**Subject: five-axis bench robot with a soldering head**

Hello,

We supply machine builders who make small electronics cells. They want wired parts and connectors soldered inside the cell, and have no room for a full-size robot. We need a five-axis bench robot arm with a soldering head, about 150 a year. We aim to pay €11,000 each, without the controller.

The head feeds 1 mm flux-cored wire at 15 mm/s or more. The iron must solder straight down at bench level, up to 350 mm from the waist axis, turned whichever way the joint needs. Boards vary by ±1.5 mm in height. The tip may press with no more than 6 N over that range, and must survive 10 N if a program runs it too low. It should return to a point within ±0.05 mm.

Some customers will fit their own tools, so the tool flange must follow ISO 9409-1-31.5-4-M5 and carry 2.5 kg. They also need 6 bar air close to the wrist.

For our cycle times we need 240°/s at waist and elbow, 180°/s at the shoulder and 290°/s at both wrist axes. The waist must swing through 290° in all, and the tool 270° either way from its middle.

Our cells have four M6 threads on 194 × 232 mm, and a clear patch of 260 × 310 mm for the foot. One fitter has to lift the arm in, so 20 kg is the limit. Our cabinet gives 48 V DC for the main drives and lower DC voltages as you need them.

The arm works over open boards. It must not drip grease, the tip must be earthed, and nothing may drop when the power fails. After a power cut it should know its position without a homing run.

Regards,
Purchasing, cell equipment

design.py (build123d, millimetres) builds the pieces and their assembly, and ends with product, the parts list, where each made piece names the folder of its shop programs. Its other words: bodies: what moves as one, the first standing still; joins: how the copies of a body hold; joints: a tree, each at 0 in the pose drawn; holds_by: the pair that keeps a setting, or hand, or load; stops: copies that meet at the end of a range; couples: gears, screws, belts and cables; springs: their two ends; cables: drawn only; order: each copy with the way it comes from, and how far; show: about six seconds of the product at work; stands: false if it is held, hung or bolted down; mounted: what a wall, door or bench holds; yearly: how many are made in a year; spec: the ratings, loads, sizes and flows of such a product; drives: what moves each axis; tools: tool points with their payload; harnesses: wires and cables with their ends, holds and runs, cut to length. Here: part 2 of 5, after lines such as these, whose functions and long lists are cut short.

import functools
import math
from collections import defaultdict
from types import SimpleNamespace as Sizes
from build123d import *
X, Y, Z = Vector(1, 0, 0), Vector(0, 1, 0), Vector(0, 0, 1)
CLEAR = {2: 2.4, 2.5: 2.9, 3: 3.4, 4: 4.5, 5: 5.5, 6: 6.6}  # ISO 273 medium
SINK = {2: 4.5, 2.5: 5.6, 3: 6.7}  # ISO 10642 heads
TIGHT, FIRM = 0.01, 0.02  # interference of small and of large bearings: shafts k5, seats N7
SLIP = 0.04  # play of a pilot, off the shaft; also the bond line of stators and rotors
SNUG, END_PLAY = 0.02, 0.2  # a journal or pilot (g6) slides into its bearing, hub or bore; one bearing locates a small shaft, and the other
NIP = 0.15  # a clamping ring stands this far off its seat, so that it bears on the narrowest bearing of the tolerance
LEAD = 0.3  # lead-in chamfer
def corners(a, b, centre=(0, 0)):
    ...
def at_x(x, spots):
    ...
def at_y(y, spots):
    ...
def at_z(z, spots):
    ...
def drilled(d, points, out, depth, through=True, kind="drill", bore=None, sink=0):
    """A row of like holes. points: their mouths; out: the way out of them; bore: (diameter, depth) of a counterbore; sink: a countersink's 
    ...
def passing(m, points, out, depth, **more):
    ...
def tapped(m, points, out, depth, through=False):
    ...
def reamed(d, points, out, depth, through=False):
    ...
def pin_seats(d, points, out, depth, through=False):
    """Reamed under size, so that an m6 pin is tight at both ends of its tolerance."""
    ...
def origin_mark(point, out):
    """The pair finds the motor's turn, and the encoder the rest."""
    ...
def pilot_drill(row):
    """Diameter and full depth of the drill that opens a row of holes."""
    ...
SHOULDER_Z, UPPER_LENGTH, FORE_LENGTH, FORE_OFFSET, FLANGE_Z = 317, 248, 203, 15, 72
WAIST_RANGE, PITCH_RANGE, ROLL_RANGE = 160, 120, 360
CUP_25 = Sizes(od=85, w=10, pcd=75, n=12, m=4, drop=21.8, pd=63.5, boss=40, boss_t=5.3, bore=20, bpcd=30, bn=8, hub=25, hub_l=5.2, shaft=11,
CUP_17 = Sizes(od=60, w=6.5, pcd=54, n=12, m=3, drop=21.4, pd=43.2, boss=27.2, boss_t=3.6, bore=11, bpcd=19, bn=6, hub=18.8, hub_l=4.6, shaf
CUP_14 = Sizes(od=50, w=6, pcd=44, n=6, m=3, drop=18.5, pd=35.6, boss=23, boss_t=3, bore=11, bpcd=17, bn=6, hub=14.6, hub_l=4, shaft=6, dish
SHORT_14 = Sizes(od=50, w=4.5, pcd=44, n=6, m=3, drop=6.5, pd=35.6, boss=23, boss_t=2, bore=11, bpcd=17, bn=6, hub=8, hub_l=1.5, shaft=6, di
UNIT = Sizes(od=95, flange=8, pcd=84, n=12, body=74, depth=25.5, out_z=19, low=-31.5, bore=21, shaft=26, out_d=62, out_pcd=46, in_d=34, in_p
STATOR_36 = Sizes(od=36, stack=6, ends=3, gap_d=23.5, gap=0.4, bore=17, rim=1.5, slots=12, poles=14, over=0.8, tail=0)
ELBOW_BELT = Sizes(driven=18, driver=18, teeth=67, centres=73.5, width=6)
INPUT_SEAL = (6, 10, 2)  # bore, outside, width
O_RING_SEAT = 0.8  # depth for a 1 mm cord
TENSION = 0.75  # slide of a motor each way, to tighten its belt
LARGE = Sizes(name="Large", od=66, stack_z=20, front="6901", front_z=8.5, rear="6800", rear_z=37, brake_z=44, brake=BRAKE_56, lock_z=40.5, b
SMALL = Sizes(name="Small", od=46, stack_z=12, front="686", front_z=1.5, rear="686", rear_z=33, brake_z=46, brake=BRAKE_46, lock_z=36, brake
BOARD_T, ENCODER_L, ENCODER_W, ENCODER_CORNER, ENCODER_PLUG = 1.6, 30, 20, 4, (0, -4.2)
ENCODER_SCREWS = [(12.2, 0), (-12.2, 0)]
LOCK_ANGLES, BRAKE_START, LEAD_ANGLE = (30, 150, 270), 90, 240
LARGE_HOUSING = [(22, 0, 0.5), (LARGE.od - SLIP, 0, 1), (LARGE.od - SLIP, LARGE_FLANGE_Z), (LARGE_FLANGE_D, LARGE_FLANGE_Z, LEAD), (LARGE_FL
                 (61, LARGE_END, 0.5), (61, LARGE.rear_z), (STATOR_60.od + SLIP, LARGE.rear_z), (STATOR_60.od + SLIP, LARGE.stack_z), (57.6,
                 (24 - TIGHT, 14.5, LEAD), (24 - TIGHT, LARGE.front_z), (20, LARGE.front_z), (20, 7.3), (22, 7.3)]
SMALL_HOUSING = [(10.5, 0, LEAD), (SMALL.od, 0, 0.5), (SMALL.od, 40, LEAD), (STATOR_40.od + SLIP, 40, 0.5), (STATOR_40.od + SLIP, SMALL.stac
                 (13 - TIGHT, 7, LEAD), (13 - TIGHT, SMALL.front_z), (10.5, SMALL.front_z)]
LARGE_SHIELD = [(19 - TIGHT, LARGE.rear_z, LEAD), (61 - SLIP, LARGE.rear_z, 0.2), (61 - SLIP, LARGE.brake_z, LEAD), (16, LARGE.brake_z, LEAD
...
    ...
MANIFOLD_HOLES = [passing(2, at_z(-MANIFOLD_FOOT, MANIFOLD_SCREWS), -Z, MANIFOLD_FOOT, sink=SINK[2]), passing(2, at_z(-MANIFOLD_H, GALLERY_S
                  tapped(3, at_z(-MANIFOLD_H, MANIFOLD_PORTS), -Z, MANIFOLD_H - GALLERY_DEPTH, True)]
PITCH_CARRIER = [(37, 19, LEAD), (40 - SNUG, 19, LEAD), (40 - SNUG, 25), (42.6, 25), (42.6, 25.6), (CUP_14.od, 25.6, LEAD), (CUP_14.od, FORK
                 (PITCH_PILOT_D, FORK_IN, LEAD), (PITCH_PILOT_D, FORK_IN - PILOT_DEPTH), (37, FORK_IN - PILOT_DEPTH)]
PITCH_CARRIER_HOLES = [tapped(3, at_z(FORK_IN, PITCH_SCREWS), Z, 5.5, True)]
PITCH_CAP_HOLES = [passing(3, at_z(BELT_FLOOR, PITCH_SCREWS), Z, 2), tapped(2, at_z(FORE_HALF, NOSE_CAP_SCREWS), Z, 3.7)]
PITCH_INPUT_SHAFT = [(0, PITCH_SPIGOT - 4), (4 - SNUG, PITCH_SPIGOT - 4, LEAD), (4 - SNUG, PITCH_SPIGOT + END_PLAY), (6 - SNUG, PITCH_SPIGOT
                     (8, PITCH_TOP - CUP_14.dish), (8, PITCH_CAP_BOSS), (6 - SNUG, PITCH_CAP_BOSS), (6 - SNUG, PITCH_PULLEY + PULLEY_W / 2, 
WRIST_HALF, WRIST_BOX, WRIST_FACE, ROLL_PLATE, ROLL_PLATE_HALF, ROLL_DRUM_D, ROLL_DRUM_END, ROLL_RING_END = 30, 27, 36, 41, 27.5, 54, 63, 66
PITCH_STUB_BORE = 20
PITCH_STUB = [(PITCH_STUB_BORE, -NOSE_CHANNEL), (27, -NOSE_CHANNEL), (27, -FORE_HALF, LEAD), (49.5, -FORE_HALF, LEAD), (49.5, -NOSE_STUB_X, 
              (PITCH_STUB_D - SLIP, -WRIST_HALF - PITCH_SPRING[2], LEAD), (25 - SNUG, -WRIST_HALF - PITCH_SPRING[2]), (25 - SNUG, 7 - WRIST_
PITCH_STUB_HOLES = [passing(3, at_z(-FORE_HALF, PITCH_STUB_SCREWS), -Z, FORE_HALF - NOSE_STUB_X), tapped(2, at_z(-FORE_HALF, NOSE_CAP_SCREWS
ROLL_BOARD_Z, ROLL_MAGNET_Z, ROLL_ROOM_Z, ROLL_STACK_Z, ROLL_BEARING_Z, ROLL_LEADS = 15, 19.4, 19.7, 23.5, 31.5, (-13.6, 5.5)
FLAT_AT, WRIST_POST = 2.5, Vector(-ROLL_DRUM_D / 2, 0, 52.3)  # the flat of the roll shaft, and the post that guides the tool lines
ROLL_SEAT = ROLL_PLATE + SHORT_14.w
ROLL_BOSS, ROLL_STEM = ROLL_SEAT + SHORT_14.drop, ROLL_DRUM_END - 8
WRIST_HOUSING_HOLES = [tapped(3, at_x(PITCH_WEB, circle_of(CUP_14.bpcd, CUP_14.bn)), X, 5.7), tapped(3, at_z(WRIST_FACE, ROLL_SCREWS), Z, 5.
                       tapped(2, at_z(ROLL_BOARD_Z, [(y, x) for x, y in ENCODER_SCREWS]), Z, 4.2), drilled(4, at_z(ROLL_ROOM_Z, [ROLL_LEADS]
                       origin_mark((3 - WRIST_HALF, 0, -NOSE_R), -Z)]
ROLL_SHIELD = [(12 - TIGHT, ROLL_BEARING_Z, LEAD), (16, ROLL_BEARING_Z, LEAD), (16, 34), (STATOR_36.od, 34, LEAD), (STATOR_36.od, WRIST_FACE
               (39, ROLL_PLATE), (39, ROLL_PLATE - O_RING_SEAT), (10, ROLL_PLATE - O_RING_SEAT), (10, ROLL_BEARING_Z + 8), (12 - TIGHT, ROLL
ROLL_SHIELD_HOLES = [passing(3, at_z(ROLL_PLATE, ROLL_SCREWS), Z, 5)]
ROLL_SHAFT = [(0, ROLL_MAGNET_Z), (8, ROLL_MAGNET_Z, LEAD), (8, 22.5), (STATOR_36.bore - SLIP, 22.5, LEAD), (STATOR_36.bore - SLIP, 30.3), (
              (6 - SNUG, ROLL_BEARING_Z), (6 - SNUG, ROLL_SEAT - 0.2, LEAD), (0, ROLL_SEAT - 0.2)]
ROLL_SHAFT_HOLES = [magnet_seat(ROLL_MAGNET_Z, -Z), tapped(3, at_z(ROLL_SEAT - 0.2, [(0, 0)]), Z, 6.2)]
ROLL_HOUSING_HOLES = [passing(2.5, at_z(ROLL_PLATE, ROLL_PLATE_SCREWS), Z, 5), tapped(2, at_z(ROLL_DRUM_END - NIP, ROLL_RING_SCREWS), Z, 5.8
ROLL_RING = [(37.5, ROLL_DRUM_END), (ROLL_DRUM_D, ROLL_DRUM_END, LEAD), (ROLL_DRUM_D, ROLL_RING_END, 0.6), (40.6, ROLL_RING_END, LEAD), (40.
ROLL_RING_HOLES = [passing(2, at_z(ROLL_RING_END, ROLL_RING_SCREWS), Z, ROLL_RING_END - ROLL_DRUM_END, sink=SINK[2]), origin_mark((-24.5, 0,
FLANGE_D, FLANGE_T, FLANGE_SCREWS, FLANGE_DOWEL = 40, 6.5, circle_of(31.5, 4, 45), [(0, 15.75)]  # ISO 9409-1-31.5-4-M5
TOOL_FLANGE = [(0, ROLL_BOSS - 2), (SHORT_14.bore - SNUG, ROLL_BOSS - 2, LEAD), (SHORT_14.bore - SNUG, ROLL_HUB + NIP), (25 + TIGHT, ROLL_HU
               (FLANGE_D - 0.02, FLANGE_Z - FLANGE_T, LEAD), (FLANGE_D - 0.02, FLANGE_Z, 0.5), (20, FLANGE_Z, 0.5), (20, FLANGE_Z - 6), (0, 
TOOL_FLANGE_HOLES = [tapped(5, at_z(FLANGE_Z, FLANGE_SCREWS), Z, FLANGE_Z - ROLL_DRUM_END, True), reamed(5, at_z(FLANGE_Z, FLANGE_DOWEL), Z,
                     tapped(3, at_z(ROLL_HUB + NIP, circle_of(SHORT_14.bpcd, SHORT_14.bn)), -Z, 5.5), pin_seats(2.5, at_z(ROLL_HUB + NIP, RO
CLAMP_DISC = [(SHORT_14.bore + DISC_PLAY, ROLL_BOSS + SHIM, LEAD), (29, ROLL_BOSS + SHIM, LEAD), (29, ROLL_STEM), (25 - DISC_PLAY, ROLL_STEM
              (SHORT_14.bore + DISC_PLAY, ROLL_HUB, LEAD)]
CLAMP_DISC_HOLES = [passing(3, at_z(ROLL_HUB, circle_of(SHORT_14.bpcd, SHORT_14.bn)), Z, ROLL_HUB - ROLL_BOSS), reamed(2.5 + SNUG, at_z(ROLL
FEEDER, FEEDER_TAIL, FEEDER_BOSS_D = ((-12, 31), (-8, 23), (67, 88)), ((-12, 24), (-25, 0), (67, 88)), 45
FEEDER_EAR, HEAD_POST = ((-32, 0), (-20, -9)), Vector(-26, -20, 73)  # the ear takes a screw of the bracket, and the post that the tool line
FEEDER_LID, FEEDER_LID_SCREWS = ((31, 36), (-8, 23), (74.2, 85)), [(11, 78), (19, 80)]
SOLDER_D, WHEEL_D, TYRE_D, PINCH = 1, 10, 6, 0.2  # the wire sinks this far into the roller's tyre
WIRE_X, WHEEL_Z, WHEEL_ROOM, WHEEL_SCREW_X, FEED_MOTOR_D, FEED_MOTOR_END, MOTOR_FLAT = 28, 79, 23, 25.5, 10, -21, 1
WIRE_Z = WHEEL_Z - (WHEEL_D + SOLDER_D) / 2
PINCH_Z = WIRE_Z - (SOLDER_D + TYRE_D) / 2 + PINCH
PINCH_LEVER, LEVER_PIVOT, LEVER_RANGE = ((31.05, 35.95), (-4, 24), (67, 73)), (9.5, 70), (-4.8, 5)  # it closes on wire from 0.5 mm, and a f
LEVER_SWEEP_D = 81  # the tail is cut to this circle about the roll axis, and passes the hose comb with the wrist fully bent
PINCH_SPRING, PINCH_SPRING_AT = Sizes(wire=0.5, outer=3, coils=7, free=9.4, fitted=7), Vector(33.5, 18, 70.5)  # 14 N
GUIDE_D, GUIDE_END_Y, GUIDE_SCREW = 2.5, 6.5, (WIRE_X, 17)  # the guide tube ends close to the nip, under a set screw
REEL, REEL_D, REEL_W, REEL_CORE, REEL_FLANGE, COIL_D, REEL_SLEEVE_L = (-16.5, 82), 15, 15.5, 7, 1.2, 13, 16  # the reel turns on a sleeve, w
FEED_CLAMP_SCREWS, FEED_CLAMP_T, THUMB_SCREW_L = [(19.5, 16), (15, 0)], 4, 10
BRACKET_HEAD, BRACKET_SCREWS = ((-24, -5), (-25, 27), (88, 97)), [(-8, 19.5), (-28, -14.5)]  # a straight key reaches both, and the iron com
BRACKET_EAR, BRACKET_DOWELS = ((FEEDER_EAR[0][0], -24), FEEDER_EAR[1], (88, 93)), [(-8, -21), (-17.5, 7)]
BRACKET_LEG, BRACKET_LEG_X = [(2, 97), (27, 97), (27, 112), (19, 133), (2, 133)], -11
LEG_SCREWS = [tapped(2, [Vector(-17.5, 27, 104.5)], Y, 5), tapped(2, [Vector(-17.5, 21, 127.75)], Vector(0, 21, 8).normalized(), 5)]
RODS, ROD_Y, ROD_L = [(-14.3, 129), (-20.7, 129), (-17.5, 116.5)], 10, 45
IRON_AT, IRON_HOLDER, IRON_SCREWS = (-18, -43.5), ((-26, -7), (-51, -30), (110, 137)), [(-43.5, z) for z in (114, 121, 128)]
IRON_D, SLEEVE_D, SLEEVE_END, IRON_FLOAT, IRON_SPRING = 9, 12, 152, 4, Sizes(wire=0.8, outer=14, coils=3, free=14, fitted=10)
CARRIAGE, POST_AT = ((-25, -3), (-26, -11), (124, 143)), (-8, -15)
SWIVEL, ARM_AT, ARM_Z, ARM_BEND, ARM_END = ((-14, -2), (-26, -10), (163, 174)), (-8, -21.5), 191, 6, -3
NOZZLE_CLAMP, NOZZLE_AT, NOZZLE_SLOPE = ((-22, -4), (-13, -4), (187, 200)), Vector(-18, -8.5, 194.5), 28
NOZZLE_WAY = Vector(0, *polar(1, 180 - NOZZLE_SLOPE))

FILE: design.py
TUBE_SLEEVE_HOLES = [drilled(2.55, at_z(-4, [(0, 0)]), -Z, 4, False, "flat"), tapped(GUIDE_D, at_z(6, [(0, 0)]), Z, 6.5, True)]
FEEDER_BLOCK_HOLES = [passing(5, at_z(88, FLANGE_SCREWS), Z, 88 - FLANGE_Z, bore=(9.5, 11)), drilled(5.1, at_z(FLANGE_Z, FLANGE_DOWEL), -Z, 6, False), tapped(3, at_z(88, BRACKET_SCREWS + FEED_CLAMP_SCREWS[:1]), Z, 7),
                      tapped(3, at_z(88, FEED_CLAMP_SCREWS[1:]), Z, 4, True), reamed(FEED_MOTOR_D, at_x(WHEEL_ROOM, [(0, WHEEL_Z)]), X, WHEEL_ROOM + FEEDER_BOSS_D / 2, True),
                      tapped(2, at_x(31, [*FEEDER_LID_SCREWS, LEVER_PIVOT]), X, 5.8), tapped(3, at_x(24, [REEL]), X, 5.8), pin_seats(3, at_z(88, BRACKET_DOWELS), Z, 5),
                      tapped(3, [HEAD_POST], -Y, 5.8), origin_mark((-FEEDER_BOSS_D / 2, 0, 69), -X),
                      drilled(GUIDE_D + 0.1, at_y(23, [(WIRE_X, WIRE_Z)]), Y, 17), drilled(1.5, at_y(-8, [(WIRE_X, WIRE_Z)]), -Y, 2), tapped(2.5, at_z(FEEDER[2][0], [GUIDE_SCREW]), -Z, 5.3, True)]
LID_X, LID_Z, LEVER_X, LEVER_Z = FEEDER_LID[0][1], FEEDER_LID[2][0], PINCH_LEVER[0][1], PINCH_LEVER[2][1]
FEEDER_LID_HOLES = [passing(2, at_x(LID_X, FEEDER_LID_SCREWS), X, 5, sink=SINK[2]), drilled(5, at_x(LID_X, [(-3, 78)]), X, 5),
                    drilled(3.2, [Vector(PINCH_SPRING_AT.X, PINCH_SPRING_AT.Y, LID_Z)], -Z, PINCH_SPRING_AT.Z + PINCH_SPRING.fitted - LID_Z, False, "flat")]
PINCH_LEVER_HOLES = [pin_seats(2.5, at_x(LEVER_X, [(0, PINCH_Z)]), X, 5, True), reamed(3, at_x(LEVER_X, [LEVER_PIVOT]), X, 5, True),
                     drilled(3.2, [Vector(PINCH_SPRING_AT.X, PINCH_SPRING_AT.Y, LEVER_Z)], Z, LEVER_Z - PINCH_SPRING_AT.Z, False, "flat")]
FEED_WHEEL = [(3, 23.4), (WHEEL_D, 23.4, LEAD), (WHEEL_D, 30.5, LEAD), (3, 30.5)]  # knurled
FEED_WHEEL_HOLES = [tapped(2.5, *radial(WHEEL_D / 2, WHEEL_SCREW_X, 0), 4.2, True)]
PINCH_ROLLER = [(2.6, 23.3), (4.2, 23.3, 0.2), (4.2, 30.7, 0.2), (2.6, 30.7)]
FEED_CLAMP_HOLES = [passing(3, at_z(88 + FEED_CLAMP_T, FEED_CLAMP_SCREWS), Z, FEED_CLAMP_T)]
HEAD_BRACKET_HOLES = [passing(3, at_z(88, BRACKET_SCREWS), -Z, 9), pin_seats(4, at_y(2, RODS), -Y, ROD_Y - 2), drilled(3, at_x(BRACKET_LEG_X, [(21, 108), (12, 108), (18, 122), (11.5, 122)]), X, 13),
                      tapped(3, at_x(-5, [(24, 92.5), (12, 92.5), (3, 92.5), (-14, 92.5)]), X, 5), reamed(3 + SNUG, at_z(88, BRACKET_DOWELS), -Z, 5.5), *LEG_SCREWS]
IRON_HOLDER_HOLES = [reamed(SLEEVE_D, at_z(137, [IRON_AT]), Z, 27, True), pin_seats(4, at_y(IRON_HOLDER[1][1], RODS), Y, 5), tapped(2.5, at_x(IRON_HOLDER[0][1], IRON_SCREWS), X, 5.2, True)]
CARRIAGE_HOLES = [drilled(4.05, at_y(-11, RODS[:2]), Y, 15), tapped(4, at_z(143, [POST_AT]), Z, 7.2), tapped(3, at_x(-3, [(-21, 129)]), X, 9.5, True)]
ADJUSTER_POST = [(0, 137), (4, 137, 0.5), (4, 143), (13, 143, 0.5), (13, 159, 0.5), (8, 159), (8, 163), (5 - SLIP, 163), (5 - SLIP, 173, LEAD), (0, 173)]
POST_GROOVES, POST_THREAD = [(9, 147, 150), (9, 153, 156)], 4.9
SWIVEL_BLOCK_HOLES = [reamed(5, at_z(174, [POST_AT]), Z, 11, True), drilled(4.05, at_z(174, [ARM_AT]), Z, 11), tapped(3, at_x(-2, [(POST_AT[1], 168.5), (ARM_AT[1], 168.5)]), X, 4, True)]
NOZZLE_CLAMP_HOLES = [drilled(4.05, at_y(-4, [(ARM_AT[0], ARM_Z)]), Y, 9), drilled(2.55, [NOZZLE_AT - NOZZLE_WAY * 6], -NOZZLE_WAY, 12, True, "flat"),
                      tapped(3, at_z(200, [(ARM_AT[0], -8.5)]), Z, 7, True), tapped(2.5, at_x(-22, [(NOZZLE_AT.Y, NOZZLE_AT.Z)]), -X, 2.6, True)]


# ---- Features; each is called inside a piece's BuildPart
SIDE, TOP, CUT, KEEP = Plane.YZ, Plane.XY, Mode.SUBTRACT, Mode.INTERSECT


def lathe_points(profile):
    """(radius, z) round a profile of (diameter, z) or (diameter, z, chamfer) corners."""
    spots, points = [Vector(p[0] / 2, p[1]) for p in profile], []
    for k, corner in enumerate(profile):
        near = (spots[k - 1], spots[(k + 1) % len(spots)])
        points += [spots[k] + (n - spots[k]).normalized() * corner[2] for n in near] if len(corner) > 2 else [spots[k]]
    return [(p.X, p.Y) for p in points]


def spun(profile):
    return Solid.revolve(Face(Wire.make_polygon([(r, 0, z) for r, z in lathe_points(profile)])), 360, Axis.Z)


def turn(profile, plane=TOP, at=(0, 0), mode=Mode.ADD):
    frame = Plane(plane.from_local_coords(at), plane.x_dir, plane.z_dir)
    with BuildSketch(Plane(frame.origin, frame.x_dir, -frame.y_dir)) as half:
        Polygon(*lathe_points(profile), align=None)
    revolve(half.sketch.faces(), Axis(frame.origin, frame.z_dir), mode=mode)


def slab(outline, plane, low, high, mode=Mode.ADD, edge=0, edge_low=0):
    """Extrudes an outline from low to high along the plane's normal; edge and edge_low round its two ends."""
    solid = extrude(plane.offset(low) * outline, amount=abs(high - low), dir=plane.z_dir * math.copysign(1, high - low), mode=Mode.PRIVATE)
    for radius, level in ((edge, high), (edge_low, low)):
        if radius:
            solid = solid.solid().fillet(radius, [e for e in solid.edges() if abs((e @ 0.5 - plane.origin).dot(plane.z_dir) - level) < 1e-4])
    if mode != Mode.PRIVATE:
        add(solid, mode=mode)
    return solid


def disc(d, at=(0, 0)):
    return Pos(*at) * Face(Wire.make_circle(d / 2))


def rod(d, plane, low, high, at=(0, 0), mode=Mode.ADD):
    slab(disc(d, at), plane, low, high, mode)


def outline_of(points, radius=0):
    face = Face(Wire.make_polygon(points))
    face = face if face.normal_at().Z > 0 else Face(Wire.make_polygon(points[::-1]))
    return face.fillet_2d(radius, face.vertices()) if radius else face


def oblong(length, width, radius=0, at=(0, 0)):
    return outline_of(corners(length / 2, width / 2, at), radius)


def footprint(box):
    (x0, x1), (y0, y1) = box[:2]
    return outline_of([(x0, y0), (x1, y0), (x1, y1), (x0, y1)])


def block(box, mode=Mode.ADD):
    slab(footprint(box), TOP, *box[2], mode)


def drop(r1, r2, a, b):
    """Two circles and the tangents between them."""
    a, b = Vector(*a), Vector(*b)
    along, lean = (b - a).normalized(), (r1 - r2) / (b - a).length
    across = Vector(-along.Y, along.X) * math.sqrt(1 - lean ** 2)
    p, q = along * lean + across, along * lean - across
    return Face(Wire([Edge.make_line(b + p * r2, a + p * r1), Edge.make_three_point_arc(a + p * r1, a - along * r1, a + q * r1),
                      Edge.make_line(a + q * r1, b + q * r2), Edge.make_three_point_arc(b + q * r2, b + along * r2, b + p * r2)]))


def drill(rows):
    """Threads are plain at the major diameter; a blind hole ends in its drill's point."""
    for row in rows:
        core, deep = pilot_drill(row)
        mouth = [(row.bore[0], 1), (row.bore[0], -row.bore[1]), (row.d, -row.bore[1])] if row.bore else [(row.sink + 2, 1), (row.d, (row.d - row.sink) / 2)] if row.sink else [(row.d, 1)]
        if row.through or row.kind == "flat":
            end = [(row.d, -row.depth - row.through), (0, -row.depth - row.through)]
        else:
            end = [(row.d, -row.depth), (core, -row.depth)] * (core < row.d) + [(core, -deep), (0, -deep - core / 2 * math.tan(math.radians(20)))]
        tool = spun([(0, 1), *mouth, *end])
        add([Plane(p, z_dir=row.out).location * tool for p in row.points], mode=CUT)


def turned_piece(profile, holes=()):
    with BuildPart() as piece:
        turn(profile)
        drill(holes)
    return piece.part


def keyway_outline(key):
    return drop(key.w / 2, key.w / 2, (0, key.z - (key.length - key.w) / 2), (0, key.z + (key.length - key.w) / 2))


def keyway(key):
    slab(keyway_outline(key), SIDE, key.floor, key.floor + key.w, CUT)


def flat_outline(low, high):
    return oblong(16, high - low, at=(0, (low + high) / 2))


def shaft_flat(low, high):
    slab(flat_outline(low, high), SIDE, FLAT_AT, 4, CUT)


# ---- Base
def base_plate_pockets():
    """Where the plate is cored out from below."""
    with BuildSketch() as pockets:
        add(oblong(PLATE_W - 14, PLATE_L - 14, PLATE_R - 7, (0, PLATE_Y)))
        Circle(COLLAR_D / 2 + 6, mode=CUT)
        with Locations(*[(x * 1.08, y + math.copysign(8, y)) for x, y in ANCHORS]):
            Circle(22, mode=CUT)
        fillet(pockets.vertices(), 4)
    solids = [Solid.extrude_taper(face, (0, 0, PLATE_H - PLATE_DECK), POCKET_DRAFT) for face in pockets.sketch.faces()]
    return [solid.fillet(2.5, solid.edges().group_by(Axis.Z)[-1]) for solid in solids]


def base_plate_openings():
    with BuildSketch() as openings:
        Circle(PLATE_OPENING / 2)
        with Locations((0, BASE_POST[1])):
            Rectangle(PLATE_OPENING, 12, mode=CUT)
        fillet(openings.vertices(), 5)
    return openings.sketch


def base_plate_rim():
    with BuildSketch() as rim:
        with Locations((0, PLATE_Y)):
            RectangleRounded(PLATE_W + 2 * PAD_OUT, PLATE_L + 2 * PAD_OUT, PLATE_R + PAD_OUT)
            Rectangle(PAD_GAP_X, 2 * PLATE_L, mode=CUT)
            Rectangle(2 * PLATE_W, PAD_GAP_Y, mode=CUT)
            RectangleRounded(PLATE_W, PLATE_L, PLATE_R)
    return rim.sketch


def make_base_plate():
    with BuildPart() as plate:
        slab(base_plate_rim(), TOP, 0, PLATE_EDGE, edge=1)
        slab(oblong(PLATE_W - 2 * PLATE_STEP, PLATE_L - 2 * PLATE_STEP, PLATE_R - PLATE_STEP, (0, PLATE_Y)), TOP, PLATE_EDGE, PLATE_H, edge=1)
        add(base_plate_pockets(), mode=CUT)
        slab(base_plate_openings(), TOP, 0, PLATE_H, CUT)
        rod(BOTTOM_D + 1, TOP, 0, BOTTOM_Z, mode=CUT)
        drill(BASE_PLATE_HOLES)
    return plate.part


def make_bottom_cover():
    return flat_piece(disc(BOTTOM_D), LID_T, [(CLEAR[3], BOTTOM_SCREWS)])


COLUMN_BORE = COLUMN_D - 2 * COLUMN_WALL
COLUMN_OUTSIDE = [(COLLAR_D, PLATE_H), (COLLAR_D, COLLAR_Z - 3), (COLUMN_D, COLLAR_Z), (COLUMN_D, SEAM_Z, 0.5)]
COLUMN_INSIDE = [(COLUMN_TOP_BORE, DECK_Z), (COLUMN_TOP_BORE, DECK_Z - 10), (COLUMN_BORE, DECK_Z - 10, 2.5), (COLUMN_BORE, COLLAR_Z + 2), (COLUMN_FOOT_BORE, COLLAR_Z - 3), (COLUMN_FOOT_BORE, PLATE_H)]
REAR = Plane((0, 0, 0), -X, Y)  # seen from behind, z up
PORT_W, PORT_H, PORT_MID = BOX_W - 2 * BOX_T, PORT_HIGH - PORT_LOW, (0, (PORT_HIGH + PORT_LOW) / 2)


def port_window():
    return oblong(PORT_W - 2 * PORT_WALL, PORT_H - 10, 6, PORT_MID)


def make_column():
    with BuildPart() as column:
        turn([(0, PLATE_H), *COLUMN_OUTSIDE, (0, SEAM_Z)])
        slab(oblong(PORT_W, PORT_H, 3, PORT_MID), REAR, 80, PORT_Y)
        turn([(0, SEAM_Z), (COLUMN_SEAT_D + 1, SEAM_Z), (COLUMN_SEAT_D, SEAM_Z - 0.5), (COLUMN_SEAT_D, DECK_Z), *COLUMN_INSIDE, (0, PLATE_H)], mode=CUT)
        slab(port_window(), REAR, 70, PORT_Y, CUT)
        drill(COLUMN_HOLES)
    return column.part


def bent_strip(path, t):
    """Section of a sheet t thick: path is one face, the metal lies on its left; each bend has an inner radius of t."""
    spots = [Vector(*p) for p in path]
    ways = [(b - a).normalized() for a, b in zip(spots, spots[1:])]
    lefts = [Vector(-w.Y, w.X) for w in [ways[0], *ways, ways[-1]]]
    other = [p + (a + b) * (t / (1 + a.dot(b))) for p, a, b in zip(spots, lefts, lefts[1:])]
    face = outline_of(spots + other[::-1])
    for k in range(1, len(spots) - 1):
        left_turn = ways[k - 1].cross(ways[k]).Z > 0
        for corner, radius in ((spots[k], 2 * t if left_turn else t), (other[k], t if left_turn else 2 * t)):
            face = face.fillet_2d(radius, [face.vertices().sort_by_distance(corner)[0]])
    return face


BOX_SIDE = [(BOX_FRONT, COLLAR_Z), (98, COLLAR_Z - 2), (107, BOX_FOOT), (BOX_STEP, BOX_FOOT), (BOX_STEP + 2, BOX_FLOOR), (BOX_BACK, BOX_FLOOR), (BOX_BACK, BOX_EAVE), (BOX_BACK - 2 * BOX_T, BOX_EAVE),
            (BOX_BACK - 2 * BOX_T, BOX_EAVE + 2 * BOX_T), (BOX_STEP, BOX_NECK), (BOX_STEP, BOX_TOP), (BOX_FRONT, BOX_TOP)]
PANEL_CUTOUTS = [(32.5, POWER_SOCKET), (16.2, SIGNAL_SOCKET), (16.2, TOOL_SOCKET), (10.2, AIR_INLET), *[(4.2, (x, BASE_BOARD_Z + z)) for x, z in BASE_BOARD_SCREWS]]
PANEL_SIDE_HOLES, PANEL_LIP, LID_HALF = [(CLEAR[4], BOX_KNOB), (CLEAR[3], BOX_SCREW)], 107, BOX_W / 2 - 2 * BOX_T - 1.5


def make_connector_panel():
    with BuildPart() as panel:
        slab(bent_strip([(BOX_W / 2, BOX_FRONT), (BOX_W / 2, BOX_BACK), (-BOX_W / 2, BOX_BACK), (-BOX_W / 2, BOX_FRONT)], BOX_T), TOP, BOX_FOOT, BOX_TOP)
        slab(outline_of(BOX_SIDE), SIDE, -BOX_W, BOX_W, KEEP)
        slab(bent_strip([(PANEL_LIP, BOX_FLOOR - 2 * BOX_T), (BOX_BACK, BOX_FLOOR - 2 * BOX_T), (BOX_BACK, BOX_FLOOR + 5)], BOX_T), SIDE, -LID_HALF + 6, LID_HALF - 6)  # floor
        for d, (x, z) in PANEL_CUTOUTS:
            rod(d, REAR, BOX_BACK - 2, BOX_BACK, (-x, z), CUT)
        for d, spot in PANEL_SIDE_HOLES:
            rod(d, SIDE, -BOX_W, BOX_W, spot, CUT)
    return panel.part


BATTERY_LID = [(BOX_BACK - 1.5, BOX_EAVE + 1.5), (BOX_STEP, BOX_NECK), (BOX_STEP, BOX_TOP), (COLUMN_D / 2 + 1, BOX_TOP)]
BATTERY_LID_HALF = PORT_W / 2 - 0.4


def make_battery_lid():
    with BuildPart() as lid:
        slab(bent_strip(BATTERY_LID, BOX_T), SIDE, -BATTERY_LID_HALF, BATTERY_LID_HALF)
        for spot in LID_SCREWS:
            rod(CLEAR[3], REAR, PORT_Y, BOX_STEP, spot, CUT)
    return lid.part


def flat_piece(outline, t, holes=(), slots=(), rows=()):
    """A flat cut piece. holes: (diameter, spots); slots: (width, spots, half travel as a vector)."""
    with BuildPart() as piece:
        with BuildSketch():
            add(outline)
            for d, spots in holes:
                with Locations(*spots):
                    Circle(d / 2, mode=CUT)
            for width, spots, (dx, dy) in slots:
                add([drop(width / 2, width / 2, (x - dx, y - dy), (x + dx, y + dy)) for x, y in spots], mode=CUT)
        extrude(amount=t)
        drill(rows)
    return piece.part


def make_base_board():
    return flat_piece(oblong(BASE_BOARD_L, BASE_BOARD_W, BASE_BOARD_CORNER), BOARD_T, [(3.2, BASE_BOARD_SCREWS)])


def make_encoder_board():
    return flat_piece(oblong(ENCODER_L, ENCODER_W, ENCODER_CORNER), BOARD_T, [(2.2, ENCODER_SCREWS)])


# ---- Motors
def make_large_housing():
    return turned_piece(LARGE_HOUSING, LARGE_HOUSING_HOLES)


def make_small_housing():
    return turned_piece(SMALL_HOUSING, SMALL_HOUSING_HOLES)


LEAD_FLAT = 28


def make_large_shield():
    with BuildPart() as shield:
        turn(LARGE_SHIELD)
        slab(Rot(0, 0, LEAD_ANGLE) * oblong(10, 40, at=(LEAD_FLAT + 5, 0)), TOP, LARGE.rear_z, LARGE.brake_z, CUT)  # way for the stator's leads
        drill(LARGE_SHIELD_HOLES)
    return shield.part


def make_small_shield():
    return turned_piece(SMALL_SHIELD, SMALL_SHIELD_HOLES)


LARGE_SHAFT_HOLES, SMALL_SHAFT_HOLES = [magnet_seat(LARGE_TAIL, Z), tapped(4, at_z(LARGE_TIP, [(0, 0)]), -Z, 8)], [magnet_seat(SMALL_TAIL, Z)]


def make_large_shaft():
    with BuildPart() as shaft:
        turn(LARGE_SHAFT)
        keyway(NOSE_KEY)
        keyway(LARGE_KEY)
        drill(LARGE_SHAFT_HOLES)
    return shaft.part


def make_small_shaft():
    with BuildPart() as shaft:
        turn(SMALL_SHAFT)
        keyway(SMALL_KEY)
        keyway(PULLEY_KEY)
        drill(SMALL_SHAFT_HOLES)
    return shaft.part


def make_large_encoder_carrier():
    return turned_piece(LARGE_ENCODER_CARRIER, LARGE_ENCODER_CARRIER_HOLES)


def make_small_encoder_carrier():
    return turned_piece(SMALL_ENCODER_CARRIER, SMALL_ENCODER_CARRIER_HOLES)


# ---- Waist and turret
def make_waist_plate():
    return turned_piece(WAIST_PLATE, WAIST_PLATE_HOLES)


def make_waist_motor_plate():
    outline = outline_of([(50, -22), (-50, -22), (-48, -69), (-20, -80), (20, -80), (48, -69)], 4)
    return flat_piece(outline, WAIST_MOTOR_PLATE_T, [(26, [(0, WAIST_MOTOR_Y)]), (CLEAR[4], [(x, WAIST_MOTOR_Y + y) for x, y in LARGE_FACE])], [(CLEAR[4], WAIST_POSTS, (0, TENSION))])

def make_stop_block():
    return drilled_block(STOP_BLOCK, STOP_BLOCK_HOLES)


def make_cable_tube():
    return turned_piece(CABLE_TUBE, CABLE_TUBE_HOLES)


def teardrop(inset=0.0, z=0):
    return drop(CHEEK_R - inset, CHEEK_LOW_R - inset, (0, z), (0, z - CHEEK_DROP))


@functools.cache
def turret_room():
    """The turret's hollow."""
    with BuildPart() as room:
        slab(disc(COLUMN_D - 2 * TURRET_WALL), TOP, TURRET_FLOOR, 270, edge_low=3)
        roof = [(y, z - TURRET_WALL * 1.1) for y, z in TURRET_TOP]
        slab(outline_of([(-101, TURRET_Z), *roof[:2], (-45, roof[3][1] + 2), roof[4], (101, TURRET_Z)]), SIDE, -100, 100, KEEP)
        for s in (1, -1):  # the roots of the cheeks
            slab(outline_of([(s * TURRET_FLAT, 270), (s * TURRET_FLAT, 222), (s * 100, 210), (s * 100, 270)]), REAR, -60, 60, CUT)
        turn([(0, TURRET_Z), (84, TURRET_Z), (84, TURRET_FLOOR), (60, TURRET_PAD), (0, TURRET_PAD)], mode=CUT)
        slab(drop(15, 15, (0, -STOP_R), (0, -COLUMN_D / 2)), TOP, TURRET_Z, TURRET_Z + STOP_PIN_IN, CUT)  # the stop pin's boss, tied to the wall
        for spot in TURRET_POSTS:
            rod(12, TOP, TURRET_Z, TURRET_POST_Z, spot, CUT)
        for spot in TURRET_RIBS:
            slab(oblong(*TURRET_RIB, 2.5, spot), TOP, TURRET_Z, 270, CUT)
    return room.part


def turret_opening():
    length, width, y = TURRET_OPENING
    return oblong(length, width, 20, (0, y))


def cheek_tray():
    """The room inside a cheek's rim, and the harness's way down between its flanges."""
    with BuildSketch() as tray:
        add([disc(RIM_BORE, SHOULDER_AXIS), oblong(RIM_GATE, 100, at=(0, WINDOW_Z))])
        add(teardrop(-0.4, SHOULDER_Z), mode=KEEP)
        fillet(sharp_corners(tray), 5.2)
    return tray.sketch


MARK_SPOT = drilled(6, at_z(241, [(0, -93)]), Z, 1.6, False, "flat")


def make_turret():
    with BuildPart() as turret:
        turn([(0, TURRET_Z), (COLUMN_D, TURRET_Z), (COLUMN_D, 226), (COLUMN_D - 1.6, 270), (0, 270)])  # draft above the turned band
        slab(outline_of([(-101, TURRET_Z), *TURRET_TOP, (101, TURRET_Z)]), SIDE, -101, 101, KEEP)
        for s in (1, -1):
            slab(teardrop(0, SHOULDER_Z), SIDE, s * CHEEK_IN, s * CHEEK_OUT)
            slab(teardrop(-0.4, SHOULDER_Z), SIDE, s * CHEEK_OUT, s * 101, CUT)
            slab(teardrop(COVER_SEAT, SHOULDER_Z), SIDE, s * CHEEK_OUT, s * CHEEK_RIM)
            slab(cheek_tray(), SIDE, s * CHEEK_WEB, s * CHEEK_RIM, CUT)
            rod(88, SIDE, s * CHEEK_PAD, s * CHEEK_IN, SHOULDER_AXIS)
            rod(RIM_BORE, SIDE, s * CHEEK_OUT, s * CHEEK_WEB, SHOULDER_AXIS, CUT)
        add(turret_room(), mode=CUT)
        slab(turret_opening(), TOP, 225, 262, CUT)
        rod(LARGE.od, SIDE, -100, 100, SHOULDER_AXIS, CUT)
        for s in (1, -1):
            rod(WINDOW_D, SIDE, s * (TURRET_FLAT - 1), s * CHEEK_WEB, (0, WINDOW_Z), CUT)
        rod(UNIT.out_d, TOP, TURRET_Z, OUTPUT_Z, mode=CUT)
        rod(28, TOP, TURRET_Z, TURRET_PAD, mode=CUT)
        rod(TURRET_SEAT_D, TOP, TURRET_SEAT, TURRET_PAD, mode=CUT)
        drill([MARK_SPOT, *TURRET_HOLES])
    return turret.part


def make_turret_lid():
    return flat_piece(oblong(TURRET_LID_L, TURRET_LID_W, 10), LID_T, [(CLEAR[3], TURRET_LID_SCREWS)])


def make_right_shoulder_cover():
    with BuildPart() as cover:
        slab(teardrop(), SIDE, CHEEK_OUT, COVER_OUT, edge=COVER_ROUND, edge_low=0.8)
        slab(teardrop(COVER_SKIRT), SIDE, CHEEK_OUT, COVER_OUT - COVER_WALL, CUT, edge=COVER_ROUND - COVER_SKIRT)
        for z in COVER_PADS:
            slab(oblong(COVER_PAD_L, COVER_PAD_W, 1, (0, z)), SIDE, STRAP_X + STRAP_T, COVER_OUT + COVER_PAD_H)
            slab(oblong(5, COVER_PAD_W - 2, 1, (0, z)), SIDE, COVER_OUT, COVER_OUT + COVER_PAD_H + 1, edge=0.5)
        drill([passing(2.5, at_x(COVER_OUT + COVER_PAD_H, COVER_SCREWS), X, 10), passing(2, at_y(-43, [(TAB_X + x, z) for x, z in TAB_SCREWS]), -Y, 5)])
    return cover.part


def make_left_shoulder_cover():
    right = make_right_shoulder_cover()
    with BuildPart() as cover:
        mirror(right, about=SIDE)
    return cover.part


def tab_outline():
    return outline_of([(TAB_FRONT, TAB_TOP), (TAB_FRONT, TAB_LOW), (flank(TAB_LOW), TAB_LOW), (flank(TAB_TOP), TAB_TOP)])


def make_cover_tab():
    with BuildPart() as tab:
        slab(tab_outline(), SIDE, -TAB_W / 2, TAB_W / 2)
        drill(TAB_HOLES)
    return tab.part


COVER_STRAP_HOLES = [tapped(2.5, at_z(STRAP_T, COVER_SCREWS), Z, STRAP_T, True)]


def make_cover_strap():
    top, low, arm = COVER_PADS[0] + 6, COVER_PADS[1] - 6, STRAP_POSTS[0][1]
    half = [(10, low), (10, arm - 12), (20, arm - 6), (20, arm + 6), (10, arm + 24), (10, top)]
    return flat_piece(outline_of(half + [(-y, z) for y, z in half[::-1]], 3), STRAP_T, [(CLEAR[4], STRAP_POSTS)], rows=COVER_STRAP_HOLES)


# ---- Shoulder and upper arm
def make_shoulder_sleeve():
    with BuildPart() as sleeve:
        turn(SHOULDER_SLEEVE)
        rod(SLEEVE_GROOVE.d, TOP.offset(SLEEVE_GROOVE.z), -SLEEVE_GROOVE.w / 2, SLEEVE_GROOVE.w / 2, mode=CUT)
        drill(SHOULDER_SLEEVE_HOLES)
    return sleeve.part


def make_shoulder_carrier():
    return turned_piece(SHOULDER_CARRIER, SHOULDER_CARRIER_HOLES)


def make_shoulder_stub():
    return turned_piece(SHOULDER_STUB, SHOULDER_STUB_HOLES)


def wedge_outline(inset=0.0):
    far = WEDGE_L + 50
    with BuildSketch() as side:
        add(drop(DRUM_R - inset, DRUM_R - inset - far * math.sin(math.radians(WEDGE_ANGLE)), (0, 0), (far, 0)))
        Rectangle(2 * (WEDGE_L - inset), 4 * DRUM_R, mode=KEEP)
        fillet(side.vertices().group_by(Axis.X)[-1], WEDGE_END_R - inset)
    return side.sketch


@functools.cache
def wedge(inset=0.0):
    """The upper arm's body, or the room inside it."""
    with BuildPart() as body:
        slab(wedge_outline(inset), SIDE, -2 * WEDGE_HALF, 2 * WEDGE_HALF)
        plan = [(WEDGE_HALF - inset - WEDGE_TAPER * y, y) for y in (-DRUM_R - 5, WEDGE_L + 5)]
        slab(outline_of(plan + [(-x, y) for x, y in plan[::-1]]), TOP, -2 * DRUM_R, 2 * DRUM_R, KEEP)
        flanks = body.faces().sort_by(Axis.X)
        fillet(flanks[0].edges() + flanks[-1].edges(), max(WEDGE_EDGE - inset, 3))
    return body.part


@functools.cache
def upper_arm_room():
    """Hollow, with the web that the reducer drives, the boss of the left bearing and those of two harness posts."""
    with BuildPart() as room:
        add(wedge(ARM_WALL))
        turn([(0, -16), (40, -16), (52, -10), (2 * DRUM_R, -10), (2 * DRUM_R, 10), (0, 10)], SIDE, mode=CUT)
        rod(76, SIDE, -DRUM_END, -67, mode=CUT)
        for x, y, z in ARM_POSTS:
            rod(10, TOP, z, DRUM_R, (x, y), CUT)
    return room.part


def ear_outline(inset=0.0):
    return drop(EAR_R - inset, EAR_LOW_R - inset, (EAR_UP, 0), (-ELBOW_BELT.centres, 0))


def elbow_plate_outline(grow=0.0):
    with BuildSketch() as plate:
        add(drop(23.5 + grow, 23.5 + grow, (-ELBOW_BELT.centres, 0), (0, 0)))
        add(oblong(100, 100, at=(-87 + grow, 0)), mode=KEEP)
        fillet(plate.vertices().group_by(Axis.X)[-1], 3.5 + grow)
    return plate.sketch


def ear_window():
    return drop(9, 9, (-78, 0), (-61, 0))


def ear_channel():
    return drop(EAR_CHANNEL_W / 2, EAR_CHANNEL_W / 2, (-61, 0), (0, 0))


def hatch_opening():
    return oblong(HATCH_W - 2 * HATCH_RIM, HATCH_L - 2 * HATCH_RIM, 12)


DRUM_BORE = [(0, DRUM_END), (90.6, DRUM_END), (90.6, 10), (90 - FIRM, 9.7), (90 - FIRM, SHOULDER_BEARING_X), (84, SHOULDER_BEARING_X), (84, -5), (CUP_25.boss, -5), (CUP_25.boss, SHOULDER_WEB),
             (CUP_25.bore - SNUG, SHOULDER_WEB), (CUP_25.bore - SNUG, SHOULDER_SPIGOT), (0, SHOULDER_SPIGOT)]
MOTOR_HOLE = SMALL.od + 2 * TENSION


def make_upper_arm():
    with BuildPart() as arm:
        add(wedge())
        rod(2 * DRUM_BOSS_R, SIDE, -DRUM_END, DRUM_END)
        rod(2 * EAR_BOSS_R, SIDE, -EAR_IN, EAR_IN, ELBOW_MOTOR)
        rod(LEAD_NOTCH_D + 5, SIDE, 0, EAR_IN, LEAD_NOTCH)
        for s in (1, -1):
            slab(EAR * ear_outline(), SIDE, s * EAR_IN, s * EAR_OUT)
            rod(2 * EAR_RING_R, SIDE, s * EAR_RING, s * EAR_IN, ELBOW_AXIS)
        add(upper_arm_room(), mode=CUT)
        slab(hatch_opening(), Plane(ARM_HATCH), -ARM_WALL, 1, CUT)
        turn(DRUM_BORE, SIDE, mode=CUT)
        rod(65 - FIRM, SIDE, -DRUM_END, 7 - DRUM_END, mode=CUT)
        rod(60, SIDE, -DRUM_END, -66, mode=CUT)
        rod(CUP_17.od, SIDE, ELBOW_SEAT, EAR_OUT, ELBOW_AXIS, CUT)
        rod(ELBOW_PILOT_D, SIDE, EAR_RING, EAR_OUT, ELBOW_AXIS, CUT)
        rod(MOTOR_HOLE, SIDE, 43, EAR_OUT, ELBOW_MOTOR, CUT)
        rod(LEAD_NOTCH_D, SIDE, 43, EAR_OUT, LEAD_NOTCH, CUT)
        slab(EAR * elbow_plate_outline(1), SIDE, ELBOW_MOTOR_X, EAR_OUT, CUT)
        rod(CUP_17.od, SIDE, -EAR_OUT, -EAR_IN, ELBOW_AXIS, CUT)
        rod(ELBOW_STUB_D, SIDE, -EAR_OUT, -EAR_RING, ELBOW_AXIS, CUT)
        slab(EAR * ear_channel(), SIDE, -EAR_OUT, -EAR_CHANNEL, CUT)
        slab(EAR * ear_window(), SIDE, -EAR_OUT, -45, CUT)
        drill(UPPER_ARM_HOLES)
    return arm.part


def make_arm_hatch():
    return flat_piece(oblong(HATCH_W, HATCH_L, 8), LID_T, [(CLEAR[3], HATCH_SCREWS)])


# ---- Elbow
def make_elbow_carrier():
    return turned_piece(ELBOW_CARRIER, ELBOW_CARRIER_HOLES)


def make_elbow_hub():
    return turned_piece(ELBOW_HUB, ELBOW_HUB_HOLES)


def make_elbow_cap():
    return turned_piece(ELBOW_CAP, ELBOW_CAP_HOLES)


def make_elbow_collar():
    return turned_piece(ELBOW_COLLAR)


def make_elbow_pilot():
    return turned_piece(ELBOW_PILOT)


def input_shaft(profile, keys):
    with BuildPart() as shaft:
        turn(profile)
        for key in keys:
            keyway(key)
    return shaft.part


def bore_edge(piece, d, z):
    return piece.edges().filter_by(GeomType.CIRCLE).filter_by(lambda e: abs(e.radius - d / 2) < 0.01 and abs(e.arc_center.Z - z) < 0.01)


def make_elbow_input_shaft():
    return input_shaft(ELBOW_INPUT_SHAFT, ELBOW_KEYS)


def make_elbow_stub():
    with BuildPart() as stub:
        turn(ELBOW_STUB)
        fillet(bore_edge(stub, ELBOW_STUB_BORE, -EAR_CHANNEL), STUB_ROUND)
        block(((-40, 0), (-EAR_CHANNEL_W / 2, EAR_CHANNEL_W / 2), (-EAR_OUT, -EAR_CHANNEL)), CUT)
        drill(ELBOW_STUB_HOLES)
    return stub.part


ELBOW_PLATE_T = EAR_OUT - ELBOW_MOTOR_X
ELBOW_MOTOR_PLATE_HOLES = [passing(3, at_z(ELBOW_PLATE_T, [(x - ELBOW_BELT.centres, y) for x, y in SMALL_FACE]), Z, ELBOW_PLATE_T, sink=SINK[3]),
                           tapped(3, at_z(ELBOW_PLATE_T, EAR_LOW_SCREWS), Z, ELBOW_PLATE_T, True)]


def make_elbow_motor_plate():
    return flat_piece(elbow_plate_outline(), ELBOW_PLATE_T, [(14, [(-ELBOW_BELT.centres, 0)])], [(CLEAR[3], ELBOW_PLATE_SCREWS, (TENSION, 0))], ELBOW_MOTOR_PLATE_HOLES)


def sharp_corners(sketch):
    def kinked(vertex):
        ways = [edge.tangent_at(Vector(vertex)) for edge in sketch.edges() if edge.distance_to(vertex) < 1e-5]
        return abs(ways[0].dot(ways[-1])) < 0.99
    return sketch.vertices().filter_by(kinked)


def cover_pocket(cover):
    """The hollow of a thin cover, with a post at each screw."""
    with BuildSketch() as pocket:
        add(cover.room)
        for spot in (Vector(p.X, p.Y) for p in cover.holes[0].points):
            gap, rim, _ = cover.room.outer_wire().distance_to_with_closest_points(spot)
            post = cover.post + TENSION * ((spot.X, spot.Y) in cover.slotted)
            outward = spot + (rim - spot).normalized() * (gap + post)
            add(drop(post / 2, post / 2, spot, outward) if gap < post / 2 + 5.5 else disc(post, spot), mode=CUT)
        fillet(sharp_corners(pocket), 2.2)
    return pocket.sketch


def thin_cover(cover):
    """A milled lid from z = low, its rim, to high."""
    hollow = cover_pocket(cover)
    with BuildPart() as lid:
        slab(cover.outline, TOP, cover.low, cover.high, edge=THIN_ROUND)
        slab(hollow, TOP, cover.low, cover.high - math.copysign(THIN_WALL, cover.high), CUT)
        drill(cover.holes)
        for slot in tension_slots(cover.slotted):
            slab(slot, TOP, cover.low, cover.high, CUT)
    return lid.part


def elbow_cover(low, high, plugs=(), slotted=()):
    """slotted: screws that go into the motor's plate, and move with it as the belt is tightened."""
    holes = [passing(3, at_z(high, EAR_CAP_SCREWS + EAR_RIM_SCREWS + EAR_LOW_SCREWS), Z * math.copysign(1, high), abs(high - low)), *plugs]
    return Sizes(outline=ear_outline(0.6), room=ear_outline(2.6), low=low, high=high, post=5.6, holes=holes, slotted=slotted)


RIGHT_ELBOW_COVER = elbow_cover(EAR_OUT, EAR_COVER, [tapped(2, at_z(EAR_COVER, EAR_PLUGS), Z, THIN_WALL, True)], EAR_LOW_SCREWS)
LEFT_ELBOW_COVER = elbow_cover(-EAR_OUT, -EAR_LEFT_COVER)


def make_right_elbow_cover():
    return thin_cover(RIGHT_ELBOW_COVER)


def make_cover_pad():
    return flat_piece(oblong(*EAR_PAD[:2], 1), EAR_PAD[2], [(CLEAR[2], EAR_PAD_SCREWS)])


def make_left_elbow_cover():
    return thin_cover(LEFT_ELBOW_COVER)


# ---- Forearm
def throat(gap):
    """Side view of the room between the forearm's cheeks, whose two faces stand gap from the wrist axis."""
    lean, reach = math.radians(PITCH_RANGE - 90), NOSE_R + 12
    back = NOSE_R + THROAT_GAP + gap - THROAT
    knee, lip = (back * math.cos(lean) - gap) / math.sin(lean), (gap + reach * math.sin(lean)) / math.cos(lean)
    return outline_of(on_nose([(-reach, -reach), (lip, -reach), (back, -knee), (back, knee), (lip, reach), (-reach, reach)]))


def fork_relief():
    with BuildSketch() as relief:
        add(throat(THROAT))
        add(oblong(100, 100, at=on_nose([(FORK_MILLED + 50, 0)])[0]), mode=KEEP)
    return relief.sketch


def nose_outline(radius, length, corner=0.0):
    """Round about the origin, and square at x = length."""
    face = Face(Wire([Edge.make_three_point_arc((0, radius), (-radius, 0), (0, -radius)), *Wire.make_polygon([(0, -radius), (length, -radius), (length, radius), (0, radius)], close=False).edges()]))
    return face.fillet_2d(corner, face.vertices().group_by(Axis.X)[-1]) if corner else face


def heel_outline(inset=0.0):
    return drop(HUB_R - inset, max(HEEL_R - inset, 1), (0, 0), HEEL)


def forearm_window():
    return Pos(*PITCH_MOTOR) * nose_outline(24.5, 72, 10)


@functools.cache
def forearm_room():
    """Hollow, with the socket of the elbow reducer, the pad of the pitch motor and the boss of a harness post."""
    inside = FORE_HALF - ARM_WALL
    with BuildPart() as room:
        slab(oblong(2 * inside, 2 * (NOSE_R - ARM_WALL), 4, (0, FORE_OFFSET)), REAR, -FORE_LENGTH, HEEL[0] - 4)
        slab(outline_of([(-40, -10), (-20, -10), (17, 17), (-24, 43), (-40, 43)]), SIDE, 1 - inside, inside - 1)
        rod(52, SIDE, 1 - inside, inside - 1)
        slab(throat(THROAT + ARM_WALL), SIDE, -FORE_HALF, FORE_HALF, CUT)
        rod(2 * HUB_R - 1, SIDE, ELBOW_WEB - 7, HUB_END, mode=CUT)
        rod(48, SIDE, PITCH_MOTOR_X, FORE_HALF, PITCH_MOTOR, CUT)
        rod(10, TOP, FORE_POST.Z, TOPSIDE, (FORE_POST.X, FORE_POST.Y), CUT)
    return room.part


def belt_pocket():
    with BuildSketch() as pocket:
        add([disc(37.5, PITCH_MOTOR), drop(12, 12, WRIST_AXIS, PITCH_MOTOR)])
    return pocket.sketch


def tension_slots(screws):
    return [drop(CLEAR[3] / 2, CLEAR[3] / 2, (y - TENSION, z), (y + TENSION, z)) for y, z in screws]


def make_forearm():
    with BuildPart() as arm:
        slab(Pos(*WRIST_AXIS) * nose_outline(NOSE_R, FORE_LENGTH), SIDE, -FORE_STEP, FORE_STEP, edge=FORE_EDGE, edge_low=FORE_EDGE)
        slab(Pos(*WRIST_AXIS) * nose_outline(FORE_LAND_R, FORE_LENGTH), SIDE, -FORE_HALF, FORE_HALF, edge=FORE_LAND_EDGE, edge_low=FORE_LAND_EDGE)
        block(((-HUB_END, HUB_END), (HEEL[0], 1), (-HUB_R, TOPSIDE + 1)), CUT)
        slab(heel_outline(), SIDE, -HUB_END, HUB_END, edge=1, edge_low=1)
        add(forearm_room(), mode=CUT)
        slab(throat(THROAT), SIDE, -FORK_IN, FORK_IN, CUT)  # open behind the wrist for its range
        slab(fork_relief(), SIDE, -FORK_CAST, FORK_CAST, CUT)
        turn([(0, HUB_END), (52 - FIRM, HUB_END), (52 - FIRM, 24.5), (47, 24.5), (47, ELBOW_WEB), (0, ELBOW_WEB)], SIDE, mode=CUT)
        turn([(0, -HUB_END), (52 - FIRM, -HUB_END), (52 - FIRM, 7 - HUB_END), (48, 7 - HUB_END), (48, -39), (0, -39)], SIDE, mode=CUT)
        rod(CUP_14.od, SIDE, PITCH_SEAT, FORE_HALF, WRIST_AXIS, CUT)
        rod(PITCH_PILOT_D, SIDE, FORK_IN, FORE_HALF, WRIST_AXIS, CUT)
        slab(belt_pocket(), SIDE, BELT_FLOOR, FORE_HALF, CUT)
        for opening in (disc(22, PITCH_MOTOR), *tension_slots(PITCH_MOTOR_SCREWS)):
            slab(opening, SIDE, PITCH_MOTOR_X, FORE_HALF, CUT)
        rod(CUP_14.od, SIDE, -FORE_HALF, -NOSE_STUB_X, WRIST_AXIS, CUT)
        rod(PITCH_STUB_D, SIDE, -FORE_HALF, -FORK_IN, WRIST_AXIS, CUT)
        slab(forearm_window(), SIDE, -FORE_HALF, ARM_WALL - FORE_HALF, CUT)
        slab(drop(NOSE_CHANNEL_W / 2, NOSE_CHANNEL_W / 2, WRIST_AXIS, PITCH_MOTOR), SIDE, -FORE_HALF, -NOSE_CHANNEL, CUT)
        drill(FOREARM_HOLES)
    return arm.part


def forearm_cover(side, length, end_screws):
    holes = [passing(2, at_z(side * FORE_COVER, NOSE_CAP_SCREWS + NOSE_MID_SCREWS + end_screws), Z * side, FORE_COVER - FORE_HALF, sink=SINK[2])]
    return Sizes(outline=nose_outline(FORE_COVER_R, length, 3.5), room=nose_outline(FORE_COVER_R - 2, length - 2), low=side * FORE_HALF, high=side * FORE_COVER, post=6, holes=holes, slotted=())


RIGHT_FOREARM_COVER = forearm_cover(1, FORE_COVER_L, NOSE_END_SCREWS)
LEFT_FOREARM_COVER = forearm_cover(-1, FORE_HATCH_L, NOSE_FAR_SCREWS)  # longer, since the pitch motor goes in behind it


def make_right_forearm_cover():
    return thin_cover(RIGHT_FOREARM_COVER)


def make_left_forearm_cover():
    return thin_cover(LEFT_FOREARM_COVER)


def manifold_outline():
    return oblong(MANIFOLD_X[1] - MANIFOLD_X[0], MANIFOLD_L, 2, (sum(MANIFOLD_X) / 2, 0))


def air_gallery(radius=GALLERY_R):
    return drop(radius, radius, MANIFOLD_PORTS[0], MANIFOLD_PORTS[-1])


def make_manifold():
    with BuildPart() as manifold:
        slab(manifold_outline(), TOP, -MANIFOLD_H, 0)
        block(((MANIFOLD_X[0], MANIFOLD_STEP), (-MANIFOLD_L, MANIFOLD_L), (-MANIFOLD_H, -MANIFOLD_FOOT)), CUT)
        slab(air_gallery(), TOP, -GALLERY_DEPTH, 0, CUT)
        slab(air_gallery(GALLERY_SEAL_R + 0.5), TOP, -O_RING_SEAT, 0, CUT)
        drill(MANIFOLD_HOLES)
    return manifold.part


# ---- Wrist
def make_pitch_carrier():
    return turned_piece(PITCH_CARRIER, PITCH_CARRIER_HOLES)

def make_pitch_pilot():
    return turned_piece(PITCH_PILOT)


def make_pitch_input_shaft():
    return input_shaft(PITCH_INPUT_SHAFT, PITCH_KEYS)


def make_pitch_cap():
    with BuildPart() as cap:
        turn([(12 - TIGHT, PITCH_CAP_BOSS), (17, PITCH_CAP_BOSS), (17, PITCH_TOP + O_RING_SEAT), (39, PITCH_TOP + O_RING_SEAT), (39, PITCH_TOP), (CUP_14.od - SLIP, PITCH_TOP), (CUP_14.od - SLIP, BELT_FLOOR),
              (22, BELT_FLOOR), (22, PITCH_CAP_TOP), (INPUT_SEAL[1], PITCH_CAP_TOP), (INPUT_SEAL[1], PITCH_CAP_BOSS + 4), (12 - TIGHT, PITCH_CAP_BOSS + 4)])
        for spot in NOSE_CAP_SCREWS:
            rod(5.5, TOP, BELT_FLOOR, FORE_HALF, spot)
        drill(PITCH_CAP_HOLES)
    return cap.part


def make_pitch_stub():
    with BuildPart() as stub:
        turn(PITCH_STUB)
        fillet(bore_edge(stub, PITCH_STUB_BORE, -NOSE_CHANNEL), STUB_ROUND)
        block(((0, 40), (-NOSE_CHANNEL_W / 2, NOSE_CHANNEL_W / 2), (-FORE_HALF, -NOSE_CHANNEL)), CUT)
        drill(PITCH_STUB_HOLES)
    return stub.part


WRIST_CUP_ROOM = [(0, WRIST_HALF), (51, WRIST_HALF), (51, 25), (50 - FIRM, 25), (50 - FIRM, 19), (46, 19), (46, 18.5), (37.5, 18.5), (37.5, PITCH_BOSS - 0.7), (CUP_14.boss, PITCH_BOSS - 0.7), (CUP_14.boss, PITCH_WEB),
                  (CUP_14.bore - SNUG, PITCH_WEB), (CUP_14.bore - SNUG, PITCH_SPIGOT), (9 - TIGHT, PITCH_SPIGOT), (9 - TIGHT, PITCH_SPIGOT - 4), (7, PITCH_SPIGOT - 4), (7, PITCH_SPIGOT - 5), (0, PITCH_SPIGOT - 5)]


def wrist_outline():
    with BuildSketch() as side:
        Circle(NOSE_R)
        Rectangle(2 * WRIST_BOX, WRIST_FACE, align=(Align.CENTER, Align.MIN))
        fillet(sharp_corners(side).group_by(Axis.Y)[0], 8.2)  # a cutter's radius
    return side.sketch


def roll_board_rooms():
    return oblong(ENCODER_W + 0.6, ENCODER_L + 0.6, ENCODER_CORNER + 0.3), oblong(ENCODER_W + 0.6, 19, 3.2)


def make_wrist_housing():
    board, parts = roll_board_rooms()
    with BuildPart() as wrist:
        slab(wrist_outline(), SIDE, -WRIST_HALF, WRIST_HALF)
        turn(WRIST_CUP_ROOM, SIDE, mode=CUT)
        turn([(0, -WRIST_HALF), (37 - FIRM, -WRIST_HALF), (37 - FIRM, 7 - WRIST_HALF), (33, 7 - WRIST_HALF), (33, -5), (0, -5)], SIDE, mode=CUT)
        turn([(0, WRIST_FACE), (STATOR_36.od + SLIP, WRIST_FACE), (STATOR_36.od + SLIP, ROLL_STACK_Z), (34, ROLL_STACK_Z), (34, ROLL_ROOM_Z), (0, ROLL_ROOM_Z)], mode=CUT)
        slab(board, TOP, ROLL_BOARD_Z, ROLL_STACK_Z, CUT)
        slab(parts, TOP, ROLL_BOARD_Z - 3.5, ROLL_BOARD_Z, CUT)
        drill(WRIST_HOUSING_HOLES)
    return wrist.part


def make_roll_shield():
    return turned_piece(ROLL_SHIELD, ROLL_SHIELD_HOLES)


def make_roll_shaft():
    with BuildPart() as shaft:
        turn(ROLL_SHAFT)
        shaft_flat(ROLL_PLATE, ROLL_SEAT)
        drill(ROLL_SHAFT_HOLES)
    return shaft.part


def make_roll_housing():
    with BuildPart() as housing:
        slab(oblong(2 * WRIST_HALF, 2 * ROLL_PLATE_HALF, 2), TOP, WRIST_FACE, ROLL_PLATE)
        rod(ROLL_DRUM_D, TOP, ROLL_PLATE, ROLL_DRUM_END - NIP)
        turn([(0, WRIST_FACE), (SHORT_14.od, WRIST_FACE), (SHORT_14.od, 49.5), (37.5, 49.5), (37.5, ROLL_STEM), (41 - TIGHT, ROLL_STEM), (41 - TIGHT, ROLL_DRUM_END), (0, ROLL_DRUM_END)], mode=CUT)
        drill(ROLL_HOUSING_HOLES)
    return housing.part


def make_roll_ring():
    return turned_piece(ROLL_RING, ROLL_RING_HOLES)


def make_clamp_disc():
    return turned_piece(CLAMP_DISC, CLAMP_DISC_HOLES)


def make_tool_flange():
    return turned_piece(TOOL_FLANGE, TOOL_FLANGE_HOLES)


# ---- Soldering head
def drilled_block(box, holes):
    with BuildPart() as piece:
        block(box)
        drill(holes)
    return piece.part


def feeder_outline():
    with BuildSketch() as plan:
        add([footprint(FEEDER), footprint(FEEDER_TAIL), footprint(FEEDER_EAR)])
        Circle(FEEDER_BOSS_D / 2)  # round the flange
        nooks = (FEEDER[0][0], 19), (-20.6, FEEDER_EAR[1][1]), (FEEDER[0][0], FEEDER_EAR[1][0]), (FEEDER_TAIL[0][1], FEEDER[1][0])
        fillet([plan.vertices().sort_by_distance(spot)[0] for spot in nooks], 2.6)
    return plan.sketch


def wheel_room():
    return drop(6, 6, (0, WHEEL_Z), (0, 60))


def make_feeder_block():
    with BuildPart() as feeder:
        slab(feeder_outline(), TOP, *FEEDER[2])
        rod(FLANGE_D, TOP, FEEDER[2][0], FLANGE_Z, mode=CUT)  # ISO 9409-1 pilot
        slab(wheel_room(), SIDE, WHEEL_ROOM, FEEDER[0][1], CUT)
        drill(FEEDER_BLOCK_HOLES)
    return feeder.part


def make_feeder_lid():
    return drilled_block(FEEDER_LID, FEEDER_LID_HOLES)


def pinch_lever_outline():
    with BuildSketch() as plan:
        add(footprint(PINCH_LEVER))
        Circle(LEVER_SWEEP_D / 2, mode=KEEP)
    return plan.sketch
